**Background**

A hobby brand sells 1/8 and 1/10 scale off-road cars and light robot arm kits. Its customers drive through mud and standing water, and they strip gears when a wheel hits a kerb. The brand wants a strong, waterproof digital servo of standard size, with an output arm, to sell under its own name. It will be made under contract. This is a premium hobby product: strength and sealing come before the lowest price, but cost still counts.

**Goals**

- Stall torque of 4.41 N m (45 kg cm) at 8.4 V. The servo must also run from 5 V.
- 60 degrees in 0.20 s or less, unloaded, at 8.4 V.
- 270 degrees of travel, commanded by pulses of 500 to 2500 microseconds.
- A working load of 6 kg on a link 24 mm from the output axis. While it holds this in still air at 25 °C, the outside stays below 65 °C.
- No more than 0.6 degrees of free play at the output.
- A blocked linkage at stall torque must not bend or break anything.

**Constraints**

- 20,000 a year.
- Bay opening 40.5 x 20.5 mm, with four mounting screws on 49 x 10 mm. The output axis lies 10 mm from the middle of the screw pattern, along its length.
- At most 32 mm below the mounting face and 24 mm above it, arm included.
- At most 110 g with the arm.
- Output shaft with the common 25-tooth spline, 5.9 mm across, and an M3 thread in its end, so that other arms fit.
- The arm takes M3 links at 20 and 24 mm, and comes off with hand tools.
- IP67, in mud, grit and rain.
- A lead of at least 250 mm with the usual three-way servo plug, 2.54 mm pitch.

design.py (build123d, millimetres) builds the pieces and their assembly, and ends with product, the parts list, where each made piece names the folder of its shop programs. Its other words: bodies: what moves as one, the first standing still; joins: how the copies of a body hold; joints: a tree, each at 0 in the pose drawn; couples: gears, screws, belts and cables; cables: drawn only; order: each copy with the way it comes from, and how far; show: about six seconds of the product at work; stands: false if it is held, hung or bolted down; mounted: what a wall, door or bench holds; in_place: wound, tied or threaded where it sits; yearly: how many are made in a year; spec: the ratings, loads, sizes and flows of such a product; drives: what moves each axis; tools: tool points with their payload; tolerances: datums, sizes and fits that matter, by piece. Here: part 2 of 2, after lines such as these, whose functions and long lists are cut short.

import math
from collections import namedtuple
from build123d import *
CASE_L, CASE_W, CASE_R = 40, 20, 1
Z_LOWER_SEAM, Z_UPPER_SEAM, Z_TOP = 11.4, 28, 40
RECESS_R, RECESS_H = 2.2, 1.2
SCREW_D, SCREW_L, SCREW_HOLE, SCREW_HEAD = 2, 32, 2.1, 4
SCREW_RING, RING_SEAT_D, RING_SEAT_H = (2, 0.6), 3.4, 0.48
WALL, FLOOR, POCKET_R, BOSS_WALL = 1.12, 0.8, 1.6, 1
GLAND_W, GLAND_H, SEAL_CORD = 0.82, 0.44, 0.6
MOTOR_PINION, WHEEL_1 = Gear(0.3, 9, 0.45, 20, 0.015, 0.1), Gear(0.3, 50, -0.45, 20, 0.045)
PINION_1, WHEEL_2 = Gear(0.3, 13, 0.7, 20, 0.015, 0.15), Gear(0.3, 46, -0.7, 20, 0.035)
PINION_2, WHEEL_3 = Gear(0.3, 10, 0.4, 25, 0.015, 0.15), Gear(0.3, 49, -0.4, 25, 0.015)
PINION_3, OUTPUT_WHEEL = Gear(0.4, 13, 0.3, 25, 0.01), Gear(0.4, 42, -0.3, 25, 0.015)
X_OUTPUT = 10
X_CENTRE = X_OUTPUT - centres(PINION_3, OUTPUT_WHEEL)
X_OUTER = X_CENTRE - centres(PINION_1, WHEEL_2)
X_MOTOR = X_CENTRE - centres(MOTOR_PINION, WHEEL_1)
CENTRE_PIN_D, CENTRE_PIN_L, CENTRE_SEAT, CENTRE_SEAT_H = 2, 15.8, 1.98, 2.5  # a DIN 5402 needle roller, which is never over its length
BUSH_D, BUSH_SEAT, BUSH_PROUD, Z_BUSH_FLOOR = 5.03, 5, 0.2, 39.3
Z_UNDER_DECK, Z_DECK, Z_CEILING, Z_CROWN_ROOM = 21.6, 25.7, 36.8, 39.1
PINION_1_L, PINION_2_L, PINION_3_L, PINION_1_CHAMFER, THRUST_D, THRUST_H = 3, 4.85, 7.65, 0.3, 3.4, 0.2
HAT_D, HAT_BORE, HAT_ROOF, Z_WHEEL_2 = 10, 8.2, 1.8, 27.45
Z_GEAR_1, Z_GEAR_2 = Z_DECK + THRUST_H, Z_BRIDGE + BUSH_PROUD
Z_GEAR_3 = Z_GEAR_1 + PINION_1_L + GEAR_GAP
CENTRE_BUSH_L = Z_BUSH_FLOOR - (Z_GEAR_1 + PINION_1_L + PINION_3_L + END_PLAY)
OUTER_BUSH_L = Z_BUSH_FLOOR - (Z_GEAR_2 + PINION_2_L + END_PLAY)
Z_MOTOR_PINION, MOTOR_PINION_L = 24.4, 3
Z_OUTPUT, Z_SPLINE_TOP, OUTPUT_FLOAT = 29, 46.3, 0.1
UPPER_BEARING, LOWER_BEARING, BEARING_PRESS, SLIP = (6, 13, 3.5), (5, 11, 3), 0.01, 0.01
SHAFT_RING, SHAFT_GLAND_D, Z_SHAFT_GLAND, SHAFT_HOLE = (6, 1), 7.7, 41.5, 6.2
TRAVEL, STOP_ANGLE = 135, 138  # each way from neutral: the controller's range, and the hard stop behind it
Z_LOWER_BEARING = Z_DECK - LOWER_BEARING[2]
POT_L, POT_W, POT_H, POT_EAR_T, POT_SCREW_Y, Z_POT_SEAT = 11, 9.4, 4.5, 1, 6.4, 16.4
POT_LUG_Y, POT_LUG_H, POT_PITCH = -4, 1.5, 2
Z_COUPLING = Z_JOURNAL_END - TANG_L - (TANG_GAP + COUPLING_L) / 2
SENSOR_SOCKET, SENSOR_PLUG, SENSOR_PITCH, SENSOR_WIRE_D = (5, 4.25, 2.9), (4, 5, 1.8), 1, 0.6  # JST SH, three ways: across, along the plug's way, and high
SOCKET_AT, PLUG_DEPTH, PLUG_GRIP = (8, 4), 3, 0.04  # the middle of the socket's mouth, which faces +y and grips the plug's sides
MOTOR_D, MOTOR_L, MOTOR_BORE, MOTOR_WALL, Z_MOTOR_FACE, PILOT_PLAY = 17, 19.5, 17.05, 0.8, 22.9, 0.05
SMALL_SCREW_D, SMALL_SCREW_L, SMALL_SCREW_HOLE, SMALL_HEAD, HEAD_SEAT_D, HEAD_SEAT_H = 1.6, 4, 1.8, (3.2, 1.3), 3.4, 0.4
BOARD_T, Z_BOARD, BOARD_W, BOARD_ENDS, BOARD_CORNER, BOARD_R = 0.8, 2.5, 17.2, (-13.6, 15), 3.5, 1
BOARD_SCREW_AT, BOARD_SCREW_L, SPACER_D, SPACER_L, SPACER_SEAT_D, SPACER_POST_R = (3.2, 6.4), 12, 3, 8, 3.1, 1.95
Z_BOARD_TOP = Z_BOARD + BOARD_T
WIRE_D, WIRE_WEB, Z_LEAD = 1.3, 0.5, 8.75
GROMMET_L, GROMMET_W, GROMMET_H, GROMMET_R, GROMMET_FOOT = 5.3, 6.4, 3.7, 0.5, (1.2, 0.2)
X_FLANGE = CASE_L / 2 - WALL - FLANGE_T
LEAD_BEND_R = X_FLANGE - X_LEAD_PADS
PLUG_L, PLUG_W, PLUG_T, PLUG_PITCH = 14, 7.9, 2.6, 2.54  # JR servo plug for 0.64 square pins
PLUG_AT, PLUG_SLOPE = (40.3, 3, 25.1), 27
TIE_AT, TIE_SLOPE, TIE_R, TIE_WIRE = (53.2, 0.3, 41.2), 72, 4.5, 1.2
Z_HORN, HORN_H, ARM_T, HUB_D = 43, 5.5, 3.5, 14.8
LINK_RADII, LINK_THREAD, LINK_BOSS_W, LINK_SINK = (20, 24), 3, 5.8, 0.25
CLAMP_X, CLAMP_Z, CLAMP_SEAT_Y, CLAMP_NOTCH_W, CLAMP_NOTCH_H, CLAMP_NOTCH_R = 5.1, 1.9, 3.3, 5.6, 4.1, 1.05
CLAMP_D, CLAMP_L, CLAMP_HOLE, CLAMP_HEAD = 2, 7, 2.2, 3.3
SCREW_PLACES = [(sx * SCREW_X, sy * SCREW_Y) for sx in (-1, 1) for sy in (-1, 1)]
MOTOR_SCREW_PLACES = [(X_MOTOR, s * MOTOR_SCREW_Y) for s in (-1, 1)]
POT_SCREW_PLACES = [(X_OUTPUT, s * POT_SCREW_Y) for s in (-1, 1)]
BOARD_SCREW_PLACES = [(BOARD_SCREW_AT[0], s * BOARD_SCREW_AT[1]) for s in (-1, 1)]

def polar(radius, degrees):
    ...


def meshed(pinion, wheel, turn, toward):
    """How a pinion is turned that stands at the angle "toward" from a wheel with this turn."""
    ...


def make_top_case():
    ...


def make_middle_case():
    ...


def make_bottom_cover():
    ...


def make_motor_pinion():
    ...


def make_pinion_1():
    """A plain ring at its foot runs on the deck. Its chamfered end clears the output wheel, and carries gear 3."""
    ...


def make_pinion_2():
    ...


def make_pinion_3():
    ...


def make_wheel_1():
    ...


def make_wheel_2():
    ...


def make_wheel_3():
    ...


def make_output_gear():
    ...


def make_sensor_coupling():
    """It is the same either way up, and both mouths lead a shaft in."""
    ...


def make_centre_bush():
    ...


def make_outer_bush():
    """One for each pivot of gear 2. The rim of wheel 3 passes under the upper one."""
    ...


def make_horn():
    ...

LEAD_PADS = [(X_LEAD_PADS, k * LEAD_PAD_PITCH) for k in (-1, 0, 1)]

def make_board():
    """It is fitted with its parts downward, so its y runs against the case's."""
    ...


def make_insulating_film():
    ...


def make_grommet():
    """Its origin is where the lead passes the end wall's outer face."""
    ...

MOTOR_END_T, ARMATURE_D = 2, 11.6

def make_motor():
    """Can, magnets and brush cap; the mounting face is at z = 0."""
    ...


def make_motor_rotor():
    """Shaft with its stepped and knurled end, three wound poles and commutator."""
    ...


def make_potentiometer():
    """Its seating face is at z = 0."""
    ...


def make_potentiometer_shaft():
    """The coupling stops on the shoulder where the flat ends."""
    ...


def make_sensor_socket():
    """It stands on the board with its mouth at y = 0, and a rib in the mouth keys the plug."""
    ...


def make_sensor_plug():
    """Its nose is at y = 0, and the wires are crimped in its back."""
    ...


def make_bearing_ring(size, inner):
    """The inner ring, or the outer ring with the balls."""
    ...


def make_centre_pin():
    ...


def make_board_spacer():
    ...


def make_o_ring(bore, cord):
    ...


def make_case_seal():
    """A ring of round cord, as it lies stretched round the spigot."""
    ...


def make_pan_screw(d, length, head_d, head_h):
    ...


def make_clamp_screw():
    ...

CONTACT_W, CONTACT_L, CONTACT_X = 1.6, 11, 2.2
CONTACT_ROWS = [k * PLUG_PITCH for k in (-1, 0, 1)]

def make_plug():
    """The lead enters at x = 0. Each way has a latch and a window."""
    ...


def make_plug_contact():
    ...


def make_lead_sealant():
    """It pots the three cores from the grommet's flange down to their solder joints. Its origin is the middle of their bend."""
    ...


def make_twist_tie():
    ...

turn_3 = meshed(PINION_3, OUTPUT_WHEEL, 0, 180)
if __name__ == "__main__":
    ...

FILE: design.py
    turn_2 = meshed(PINION_2, WHEEL_3, turn_3, 180)
    turn_1 = meshed(PINION_1, WHEEL_2, turn_2, 0)
    turn_motor = meshed(MOTOR_PINION, WHEEL_1, turn_1, 180)
    flipped, plug_place = (180, 0, 0), Location(PLUG_AT, (0, -PLUG_SLOPE, 180))
    seal, contact, outer_bush, spacer = make_case_seal(), make_plug_contact(), make_outer_bush(), make_board_spacer()
    case_screw, screw_ring, clamp_screw = make_pan_screw(SCREW_D, SCREW_L, SCREW_HEAD, RECESS_H), make_o_ring(*SCREW_RING), make_clamp_screw()
    small_screw, board_screw = make_pan_screw(SMALL_SCREW_D, SMALL_SCREW_L, *SMALL_HEAD), make_pan_screw(SMALL_SCREW_D, BOARD_SCREW_L, *SMALL_HEAD)
    assembly = Compound(children=[
        Location((0, 0, 0)) * make_middle_case(),  # Middle case-1
        Location((0, 0, 0)) * make_top_case(),  # Top case-1
        Location((0, 0, 0)) * make_bottom_cover(),  # Bottom cover-1
        *[Location((0, 0, z)) * seal for z in (Z_LOWER_SEAM - GLAND_H / 2, Z_UPPER_SEAM + GLAND_H / 2)],  # Case seal
        *[Location((x, y, RECESS_H), flipped) * case_screw for x, y in SCREW_PLACES],  # Case screw
        *[Location((x, y, RECESS_H + RING_SEAT_H / 2)) * screw_ring for x, y in SCREW_PLACES],  # Screw ring
        Location((X_MOTOR, 0, Z_MOTOR_FACE)) * make_motor(),  # Motor-1
        Location((X_MOTOR, 0, Z_MOTOR_FACE)) * make_motor_rotor(),  # Motor rotor-1
        *[Location((x, y, Z_DECK - HEAD_SEAT_H)) * small_screw for x, y in MOTOR_SCREW_PLACES],  # Motor screw
        Location((X_MOTOR, 0, Z_MOTOR_PINION), (0, 0, turn_motor)) * make_motor_pinion(),  # Motor pinion-1
        Location((X_CENTRE, 0, Z_DECK - CENTRE_SEAT_H)) * make_centre_pin(),  # Centre pin-1
        Location((X_CENTRE, 0, Z_BUSH_FLOOR - CENTRE_BUSH_L)) * make_centre_bush(),  # Centre bush-1
        Location((X_OUTER, 0, Z_BUSH_FLOOR - OUTER_BUSH_L)) * outer_bush,  # Outer bush-1
        Location((X_OUTER, 0, Z_GEAR_2), flipped) * outer_bush,  # Outer bush-2
        Location((X_CENTRE, 0, Z_GEAR_1), (0, 0, turn_1)) * make_wheel_1(),  # Wheel 1-1
        Location((X_CENTRE, 0, Z_GEAR_1), (0, 0, turn_1)) * make_pinion_1(),  # Pinion 1-1
        Location((X_OUTER, 0, Z_WHEEL_2), (0, 0, turn_2)) * make_wheel_2(),  # Wheel 2-1
        Location((X_OUTER, 0, Z_GEAR_2), (0, 0, turn_2)) * make_pinion_2(),  # Pinion 2-1
        Location((X_CENTRE, 0, Z_GEAR_3 + PINION_3_L), (180, 0, -turn_3)) * make_wheel_3(),  # Wheel 3-1
        Location((X_CENTRE, 0, Z_GEAR_3 + PINION_3_L), (180, 0, -turn_3)) * make_pinion_3(),  # Pinion 3-1
        Location((X_OUTPUT, 0, Z_OUTPUT)) * make_output_gear(),  # Output gear-1
        Location((X_OUTPUT, 0, Z_LOWER_BEARING)) * make_bearing_ring(LOWER_BEARING, True),  # Lower bearing inner ring-1
        Location((X_OUTPUT, 0, Z_LOWER_BEARING)) * make_bearing_ring(LOWER_BEARING, False),  # Lower bearing outer ring-1
        Location((X_OUTPUT, 0, Z_CEILING)) * make_bearing_ring(UPPER_BEARING, True),  # Upper bearing inner ring-1
        Location((X_OUTPUT, 0, Z_CEILING)) * make_bearing_ring(UPPER_BEARING, False),  # Upper bearing outer ring-1
        Location((X_OUTPUT, 0, Z_SHAFT_GLAND - SHAFT_RING[1] / 2 - 0.05)) * make_o_ring(*SHAFT_RING),  # Shaft ring-1
        Location((X_OUTPUT, 0, Z_POT_SEAT)) * make_potentiometer(),  # Potentiometer-1
        Location((X_OUTPUT, 0, Z_POT_SEAT)) * make_potentiometer_shaft(),  # Potentiometer shaft-1
        Location((X_OUTPUT, 0, Z_COUPLING)) * make_sensor_coupling(),  # Sensor coupling-1
        *[Location((x, y, Z_POT_SEAT - POT_EAR_T), flipped) * small_screw for x, y in POT_SCREW_PLACES],  # Sensor screw
        Location((0, 0, Z_BOARD_TOP), flipped) * make_board(),  # Control board-1
        *[Location((x, y, Z_BOARD_TOP)) * spacer for x, y in BOARD_SCREW_PLACES],  # Board spacer
        *[Location((x, y, Z_BOARD), flipped) * board_screw for x, y in BOARD_SCREW_PLACES],  # Board screw
        Location((*SOCKET_AT, Z_BOARD_TOP)) * make_sensor_socket(),  # Sensor socket-1
        Location((SOCKET_AT[0], SOCKET_AT[1] - PLUG_DEPTH, Z_BOARD_TOP + SENSOR_SOCKET[2] / 2)) * make_sensor_plug(),  # Sensor plug-1
        Location((X_FLANGE, 0, Z_LEAD - LEAD_BEND_R)) * make_lead_sealant(),  # Lead sealant-1
        Location((sum(BOARD_ENDS) / 2, 0, FLOOR)) * make_insulating_film(),  # Insulating film-1
        Location((CASE_L / 2, 0, Z_LEAD)) * make_grommet(),  # Grommet-1
        Location((X_OUTPUT, 0, Z_HORN)) * make_horn(),  # Horn-1
        *[Location((X_OUTPUT + s * CLAMP_X, -s * CLAMP_SEAT_Y, Z_HORN + CLAMP_Z), (s * 90, 0, 0)) * clamp_screw for s in (1, -1)],  # Clamp screw
        plug_place * make_plug(),  # Plug-1
        *[plug_place * Location((CONTACT_X, y, 0)) * contact for y in CONTACT_ROWS],  # Plug contact
        Location(TIE_AT, (0, 90 - TIE_SLOPE, 0)) * make_twist_tie(),  # Twist tie-1
    ])


# ---------------------------------------------------------------- product
# The lead's way from the grommet through the tied hank to the plug, and how far each core leans from the last in x and z
LEAN = (0.15, -0.5)
HANK = [(30, 0, 8), (33.5, 0, 8.2), (37.5, 0, 10.5), (43, 0, 14.5), (46, 0, 18.5), (48, 0, 23.5), (51.5, 0, 31), (54, 0, 37), (55.8, 0, 41.2), (58, 0, 45.5),
        (61.7, 0, 51.5), (64.5, 0, 58), (64.6, 0, 63.8), (62.2, 0, 68), (57, 0, 70.3), (51.3, 0, 68.8), (48.1, 0, 63.8), (48.5, 0, 56.2), (50.2, 0, 48.7), (50.6, 0, 43.5),
        (48.9, 0, 38.3), (44.2, 0, 33.3), (37.5, 0, 29.5), (30, 0, 26.3), (25.3, 0, 23.8), (23, 0, 20), (24.2, 0, 16.7), (27.8, 0, 15.5), (32.8, 0, 17), (39.4, 0, 22),
        (44, 0, 28.4), (49.2, 0, 35), (52.5, 0, 39), (56.6, 0, 45.8), (60.4, 0, 52), (63.1, 0, 58.3), (63.2, 0, 63.4), (61.2, 0, 67), (56.8, 0, 68.9), (52.1, 0, 67.6),
        (49.5, 0, 63.6), (49.9, 0, 56.5), (51.6, 0, 49), (52.3, 1.5, 43.5), (52.4, 3.8, 38), (51, 4, 33), (47, 3.8, 28.8)]


# The service loop of the sensor's wires as y, z and heading: it lets the plug be drawn out past the board's edge
SERVICE_LOOP = [(-5.8, 8.4, 200), (-7.6, 6.1, 270), (-5.6, 4.1, 0), (-3.3, 6, 70), (-0.5, 8.2, 5), (6, 8.55, 0), (7.9, 6.65, 270)]


def lead_core(k, finish):
    """One core (k = -1, 0, 1), from its pad on the board to its contact in the plug."""
    (x_pad, y_pad), y, z_bend = LEAD_PADS[k + 1], k * WIRE_D, Z_LEAD - LEAD_BEND_R
    (run, rise), (back, up) = polar(1, PLUG_SLOPE), polar(1, 120)
    inside = [((x_pad, y_pad, Z_BOARD_TOP), (0, 0, 1)), ((x_pad, y_pad, z_bend), (0, 0, 1)),
              ((X_FLANGE + back * LEAD_BEND_R, y, z_bend + up * LEAD_BEND_R), (up, 0, -back)), ((X_FLANGE, y, Z_LEAD), (1, 0, 0))]
    points = [(CASE_L / 2 + GROMMET_L, y, Z_LEAD)] + [(x + (k + 1) * LEAN[0], y + side, z + (k + 1) * LEAN[1]) for x, side, z in HANK]
    points += [(PLUG_AT[0] - along * run, PLUG_AT[1] + k * PLUG_PITCH, PLUG_AT[2] - along * rise) for along in (0, CONTACT_X)]
    ways = [(1, 0, 0)] + [tuple((Vector(b) - Vector(a)).normalized()) for a, b in zip(points[:-3], points[2:-1])] + [(-run, 0, -rise)] * 2
    return {"d": WIRE_D, "finish": finish, "through": [["case", p, w] for p, w in [*inside, *zip(points, ways)]]}


def sensor_wire(k, finish):
    """One wire (k = -1, 0, 1), from its lug on the potentiometer to its way in the plug."""
    x_lug, x_plug = X_OUTPUT + k * POT_PITCH, SOCKET_AT[0] + k * SENSOR_PITCH
    through = [((x_lug, POT_LUG_Y, Z_POT_SEAT - POT_H - POT_LUG_H), (0, 0, -1))]
    through += [((x_plug + (x_lug - x_plug) * max(0.75 - n / 4, 0), y, z), (0, *polar(1, heading))) for n, (y, z, heading) in enumerate(SERVICE_LOOP)]
    through += [((x_plug, SOCKET_AT[1] - PLUG_DEPTH + SENSOR_PLUG[1], Z_BOARD_TOP + SENSOR_SOCKET[2] / 2), (0, -1, 0))]
    return {"d": SENSOR_WIRE_D, "finish": finish, "through": [["case", p, w] for p, w in through]}


def copies(name, count):
    return [f"{name}-{k + 1}" for k in range(count)]


def put(names, way, travel):
    return {"put": [names] if isinstance(names, str) else names, "from": way, "travel": travel}


def shaft(name, x, **more):
    return {"name": name, "type": "hinge", "on": "case", "moves": name, "at": [x, 0, Z_UPPER_SEAM + 5], "axis": [0, 0, 1], **more}


def mesh(follows, drive, pinion, wheel, between):
    return {"follows": follows, "drive": drive, "ratio": -wheel.teeth / pinion.teeth, "between": between}


def compound_gear(n, way):
    return {"group": f"gear {n}", "steps": [{"put": [f"Pinion {n}-1"]}, put(f"Wheel {n}-1", way, 8)]}


def tapped(male, d, pitch, start, end):
    return {"male": male, "d": d, "pitch": pitch, "from": start, "to": end}


ABOVE, BELOW = [0, 0, 1], [0, 0, -1]
CASE_METAL = {"material": "aluminium 6061-T6", "finish": "black anodised"}
TOUGH_STEEL = {"material": "alloy steel 42CrMo4", "finish": "steel"}
HARD_STEEL = {"material": "case-hardening steel 16MnCr5", "finish": "steel"}
MOTOR = f"brushed DC motor {MOTOR_D} x {MOTOR_L} max, 8.4 V, 1.7 ohm, 17500 rpm, stall 4.9 A and 21 mN m, shaft 1.5 with a knurled end of 1.2, insulated rear end"
SENSOR = "servo potentiometer 5 kOhm, 300 degrees, flatted shaft"
UPPER, LOWER = "open full-complement ball bearing 618/6 V 6x13x3.5", "open full-complement ball bearing 618/5 V 5x11x3"
PLUG = "JR servo plug, 3 crimp sockets at 2.54"
STALL_NM = 4.41

product = {
    "name": "Waterproof digital RC servo, 45 kg cm, 270 degrees",
    "yearly": 20000,
    "pieces": {
        "Top case": {"folder": "top_case", **CASE_METAL},
        "Middle case": {"folder": "middle_case", **CASE_METAL},
        "Bottom cover": {"folder": "bottom_cover", **CASE_METAL},
        "Horn": {"folder": "horn", "material": "aluminium 6061-T6", "finish": "aluminium"},
        "Output gear": {"folder": "output_gear", **HARD_STEEL, "finish": "nickel"},
        **{name: {"folder": name.lower().replace(" ", "_"), **HARD_STEEL} for name in ("Pinion 1", "Wheel 2", "Pinion 2", "Wheel 3", "Pinion 3")},
        "Wheel 1": {"folder": "wheel_1", **TOUGH_STEEL},
        "Motor pinion": {"folder": "motor_pinion", **TOUGH_STEEL},
        "Sensor coupling": {"folder": "sensor_coupling", "material": "acetal (POM)", "finish": "white plastic"},
        "Centre bush": {"folder": "centre_bush", "material": "brass C360", "finish": "brass"},
        "Outer bush": {"folder": "outer_bush", "material": "brass C360", "finish": "brass"},
        "Control board": {"folder": "control_board", "material": "FR4", "finish": "green plastic"},
        "Insulating film": {"folder": "insulating_film", "material": "PET", "finish": "white plastic"},
        "Grommet": {"folder": "grommet", "material": "rubber NBR", "finish": "black rubber"},
        "Motor": {"bought": MOTOR, "material": "steel", "finish": "zinc steel", "grams": 13,
                  "threads": [tapped(False, SMALL_SCREW_D, 0.35, [0, y, 0], [0, y, -MOTOR_END_T - 0.5]) for _, y in MOTOR_SCREW_PLACES]},
        "Motor rotor": {"bought": MOTOR, "material": "steel", "finish": "copper", "grams": 6},
        "Potentiometer": {"bought": SENSOR, "material": "PBT-GF30", "finish": "#1c5a3c plastic", "grams": 1},
        "Potentiometer shaft": {"bought": SENSOR, "material": "brass", "finish": "brass", "grams": 0.4},
        "Sensor socket": {"bought": "JST SH socket SM03B-SRSS-TB, 3 ways, side entry", "material": "PA6-GF30", "finish": "white plastic", "grams": 0.08},
        "Sensor plug": {"bought": "JST SH plug SHR-03V-S-B, 3 crimp contacts", "material": "PBT-GF30", "finish": "white plastic", "grams": 0.05},
        "Upper bearing inner ring": {"bought": UPPER, "material": "bearing steel 100Cr6", "finish": "steel", "grams": 0.6},
        "Upper bearing outer ring": {"bought": UPPER, "material": "bearing steel 100Cr6", "finish": "steel", "grams": 1.4},
        "Lower bearing inner ring": {"bought": LOWER, "material": "bearing steel 100Cr6", "finish": "steel", "grams": 0.35},
        "Lower bearing outer ring": {"bought": LOWER, "material": "bearing steel 100Cr6", "finish": "steel", "grams": 0.85},
        "Centre pin": {"bought": f"hardened ground needle roller DIN 5402 {CENTRE_PIN_D}x{CENTRE_PIN_L}", "material": "bearing steel 100Cr6", "finish": "steel", "grams": 0.39},
        "Board spacer": {"bought": f"spacer tube {SPACER_D}x{SMALL_SCREW_HOLE}x{SPACER_L}", "material": "aluminium 6061-T6", "finish": "aluminium", "grams": 0.1},
        "Board screw": {"bought": f"ISO7045 M{SMALL_SCREW_D}x{BOARD_SCREW_L}"},
        "Case screw": {"bought": f"low pan head screw M{SCREW_D}x{SCREW_L}, cross recess", "material": "stainless steel 304", "finish": "stainless steel", "grams": 0.8,
                       "threads": [tapped(True, SCREW_D, 0.4, [0, 0, 10 - SCREW_L], [0, 0, -SCREW_L])]},
        "Motor screw": {"bought": f"ISO7045 M{SMALL_SCREW_D}x{SMALL_SCREW_L}"},
        "Sensor screw": {"bought": f"ISO7045 M{SMALL_SCREW_D}x{SMALL_SCREW_L}"},
        "Clamp screw": {"bought": f"socket cap screw M{CLAMP_D}x{CLAMP_L}, small head", "material": "stainless steel 304", "finish": "stainless steel", "grams": 0.3,
                        "threads": [tapped(True, CLAMP_D, 0.4, [0, 0, 0], [0, 0, -CLAMP_L])]},
        "Screw ring": {"bought": "ORING {}x{}".format(*SCREW_RING), "material": "rubber NBR"},
        "Shaft ring": {"bought": "ORING {}x{}".format(*SHAFT_RING), "material": "rubber NBR"},
        "Case seal": {"bought": f"silicone O-ring 34x{SEAL_CORD}", "material": "silicone", "finish": "red rubber", "grams": 0.04},
        "Lead sealant": {"bought": "soft polyurethane potting compound", "material": "polyurethane", "finish": "white rubber", "grams": 0.15},
        "Plug": {"bought": PLUG, "material": "PBT-GF30", "finish": "black plastic", "grams": 0.3},
        "Plug contact": {"bought": PLUG, "material": "phosphor bronze", "finish": "gold", "grams": 0.08},
        "Twist tie": {"bought": "twist tie, plastic-covered wire", "material": "PVC", "finish": "white plastic", "grams": 0.2},
    },
    "bodies": {
        "case": ["Middle case-1"],
        "output": ["Output gear-1", "Lower bearing inner ring-1", "Upper bearing inner ring-1", "Sensor coupling-1", "Potentiometer shaft-1", "Horn-1", *copies("Clamp screw", 2)],
        **{f"gear {n}": [f"Pinion {n}-1", f"Wheel {n}-1"] for n in (3, 2, 1)},
        "rotor": ["Motor rotor-1", "Motor pinion-1"],
    },
    "joins": [
        *[[f"Wheel {n}-1", f"Pinion {n}-1", "press"] for n in (1, 2, 3)],
        ["Motor pinion-1", "Motor rotor-1", "press"],
        ["Centre pin-1", "Middle case-1", "press"],
        *[[bush, "Top case-1", "press"] for bush in ("Centre bush-1", "Outer bush-1")],
        ["Outer bush-2", "Middle case-1", "press"],
        # The thin rings have a light press only, and are shut in by their shoulders. 4.41 N m on the horn's inner hole puts 660 N on the upper
        # bearing and 440 N on the lower. Their static ratings by ISO 76 are 760 N (14 balls of 2) and 530 N (15 balls of 1.59).
        ["Upper bearing outer ring-1", "Top case-1", "press"],
        ["Lower bearing outer ring-1", "Middle case-1", "press"],
        *[["Sensor coupling-1", end, "press"] for end in ("Potentiometer shaft-1", "Output gear-1")],
        ["Horn-1", "Output gear-1", "clamp"],
        ["Control board-1", "Motor-1", "solder"],
        ["Sensor socket-1", "Control board-1", "solder"],
        ["Sensor plug-1", "Sensor socket-1", "press"],
        *[["Lead sealant-1", other, "glue"] for other in ("Control board-1", "Grommet-1")],
        ["Insulating film-1", "Bottom cover-1", "glue"],
    ],
    # The output's range is the controller's. The stop arm meets the middle case 3 degrees further on, so it is not listed as a stop
    "joints": [shaft("output", X_OUTPUT, range=[-TRAVEL, TRAVEL]), shaft("gear 3", X_CENTRE), shaft("gear 2", X_OUTER), shaft("gear 1", X_CENTRE), shaft("rotor", X_MOTOR)],
    "couples": [
        mesh("gear 3", "output", PINION_3, OUTPUT_WHEEL, ["Pinion 3-1", "Output gear-1"]),
        mesh("gear 2", "gear 3", PINION_2, WHEEL_3, ["Pinion 2-1", "Wheel 3-1"]),
        mesh("gear 1", "gear 2", PINION_1, WHEEL_2, ["Pinion 1-1", "Wheel 2-1"]),
        mesh("rotor", "gear 1", MOTOR_PINION, WHEEL_1, ["Motor pinion-1", "Wheel 1-1"]),
    ],
    # Stall: 20.7 mN m behind lead and bridge x 311.2 x 75% (friction 0.1) = 4.8 N m; a third of the rating is the working load.
    # Unloaded: 17500 rpm / 311.2. Backlash: just under 0.5 degrees.
    "drives": [{"joint": "output", "by": ["Motor-1", "Motor rotor-1"], "rated": round(STALL_NM / 3, 2), "peak": STALL_NM, "speed": 337, "brake": False}],
    "tools": [{"on": "Horn-1", "at": [X_OUTPUT + LINK_RADII[-1], 0, Z_HORN + HORN_H], "payload_kg": 6}],  # the working load at the outer hole; it stalls at 18.7 kg
    # Rails: VBAT, 5 to 8.4 V from the receiver on the lead's red and black cores (22 AWG), 0.15 A running, 1.4 A lifting the working load and 4.8 A at stall;
    #        +3V3 from the board's regulator, 5 mA, for the controller and the potentiometer.
    # Motor: the board's H-bridge of four MOSFETs with a push-pull gate driver and a shunt; its two tabs are soldered through the board.
    #        Its heat leaves by the bore of the middle case: 2 W holding the working load, 2.3 W raising and lowering it without a pause (case about 55 C in still air).
    # Potentiometer: three wires to a keyed plug in the board's socket (ground, wiper to the controller's ADC, +3V3).
    # Command: 500 to 2500 us pulses on the white core, to the controller's timer input. No brake or stop input: cutting VBAT stops the drive.
    # Overload: the controller reads the shunt and holds the current to 4.8 A. It sums the winding's heat from that current, moving or blocked, and falls back
    #        to 1.4 A after 0.6 s of blocking or when the sum reaches 120 C; at 70 C on its own sensor it switches off. Its firmware is left out
    "cables": [
        lead_core(-1, "black plastic"), lead_core(0, "red plastic"), lead_core(1, "white plastic"),
        sensor_wire(-1, "black plastic"), sensor_wire(0, "yellow plastic"), sensor_wire(1, "red plastic"),
    ],
    # Teeth, pins, bearings and the shaft ring are greased, and every screw goes in with medium thread locker; neither is drawn
    "order": [
        *[compound_gear(n, way) for n, way in ((1, BELOW), (2, BELOW), (3, ABOVE))],
        {"put": ["Middle case-1"]},
        put("Outer bush-2", ABOVE, 4),
        put(["Lower bearing outer ring-1", "Lower bearing inner ring-1"], ABOVE, 10),
        # Gear 1 slides under the bridge, and the centre pin is pressed down through it to its seat's floor
        {"put": ["@gear 1"], "path": [[3, 0, 0], [0, 0, 8]]},
        put("Centre pin-1", ABOVE, 10),
        {"group": "motor", "steps": [{"put": ["Motor-1", "Motor rotor-1"]}, put("Motor pinion-1", ABOVE, 5)]},
        put("@motor", BELOW, 20),
        put(copies("Motor screw", 2), ABOVE, 12),
        {"group": "sensor", "steps": [{"put": ["Potentiometer-1", "Potentiometer shaft-1"]}, put("Sensor coupling-1", ABOVE, 4)]},
        put("@sensor", BELOW, 14),
        put(copies("Sensor screw", 2), BELOW, 12),
        put("@gear 2", ABOVE, 14),
        # The coupling is seen through the lower bearing, and its flat is turned to +x. The journal enters the bearing before the tang meets it.
        put("Output gear-1", ABOVE, 20),
        put("@gear 3", ABOVE, 18),
        put("Case seal-2", ABOVE, 20),
        {"group": "top", "steps": [{"put": ["Top case-1"]}, put(["Centre bush-1", "Outer bush-1"], BELOW, 13), put("Shaft ring-1", BELOW, 15),
                                   put(["Upper bearing outer ring-1", "Upper bearing inner ring-1"], BELOW, 14)]},
        put("@top", ABOVE, 20),
        put("Case seal-1", BELOW, 12),
        put(copies("Board spacer", 2), BELOW, 9),
        {"group": "board", "steps": [{"put": ["Control board-1"]}, put("Sensor socket-1", ABOVE, 4)]},
        put("@board", BELOW, 6),
        put(copies("Board screw", 2), BELOW, 14),
        put("Sensor plug-1", [0, 1, 0], 10),
        # Plug and grommet are on the lead before it is soldered, and come with the board
        put(["Plug-1", *copies("Plug contact", 3)], [0, 1, 0], 15),
        put("Grommet-1", BELOW, 6),
        # The same sealant bonds the lead in the grommet, and beds the grommet's neck in its notch where the case seal crosses it; these films are not drawn
        {"put": ["Lead sealant-1"], "in_place": "poured"},
        {"group": "bottom", "steps": [{"put": ["Bottom cover-1"]}, put("Insulating film-1", ABOVE, 12)]},
        put("@bottom", BELOW, 12),
        put(copies("Screw ring", 4), BELOW, 4),
        put(copies("Case screw", 4), BELOW, 35),
        put("Horn-1", ABOVE, 6),
        put("Clamp screw-1", [0, -1, 0], 14),
        put("Clamp screw-2", [0, 1, 0], 14),
        {"put": ["Twist tie-1"], "in_place": "tied"},
    ],
    "show": [
        {"move": {"output": 45}, "seconds": 0.8}, {"move": {"output": -45}, "seconds": 1}, {"move": {"output": TRAVEL}, "seconds": 1.4},
        {"move": {"output": -TRAVEL}, "seconds": 1.8}, {"move": {"output": 0}, "seconds": 1},
    ],
    "tolerances": {name: {"features": [{"at": [BUSH_D / 2, 0, OUTER_BUSH_L / 2], "size": "h7"}]} for name in ("Centre bush", "Outer bush")},
    "stands": False,
    "mounted": ["Top case-1"],  # by its tabs, with four screws that belong to the model it steers
    "spec": {
        "grams": 80,
        "size": [None, CASE_W, Z_HORN + HORN_H],
        "mates": [["Output gear-1", "M3"], ["Horn-1", "M3"]],
        "volts": 8.4,
        "ip": 67,
        "loads": [{"joint": "output", "newton_metres": STALL_NM}],
    },
}
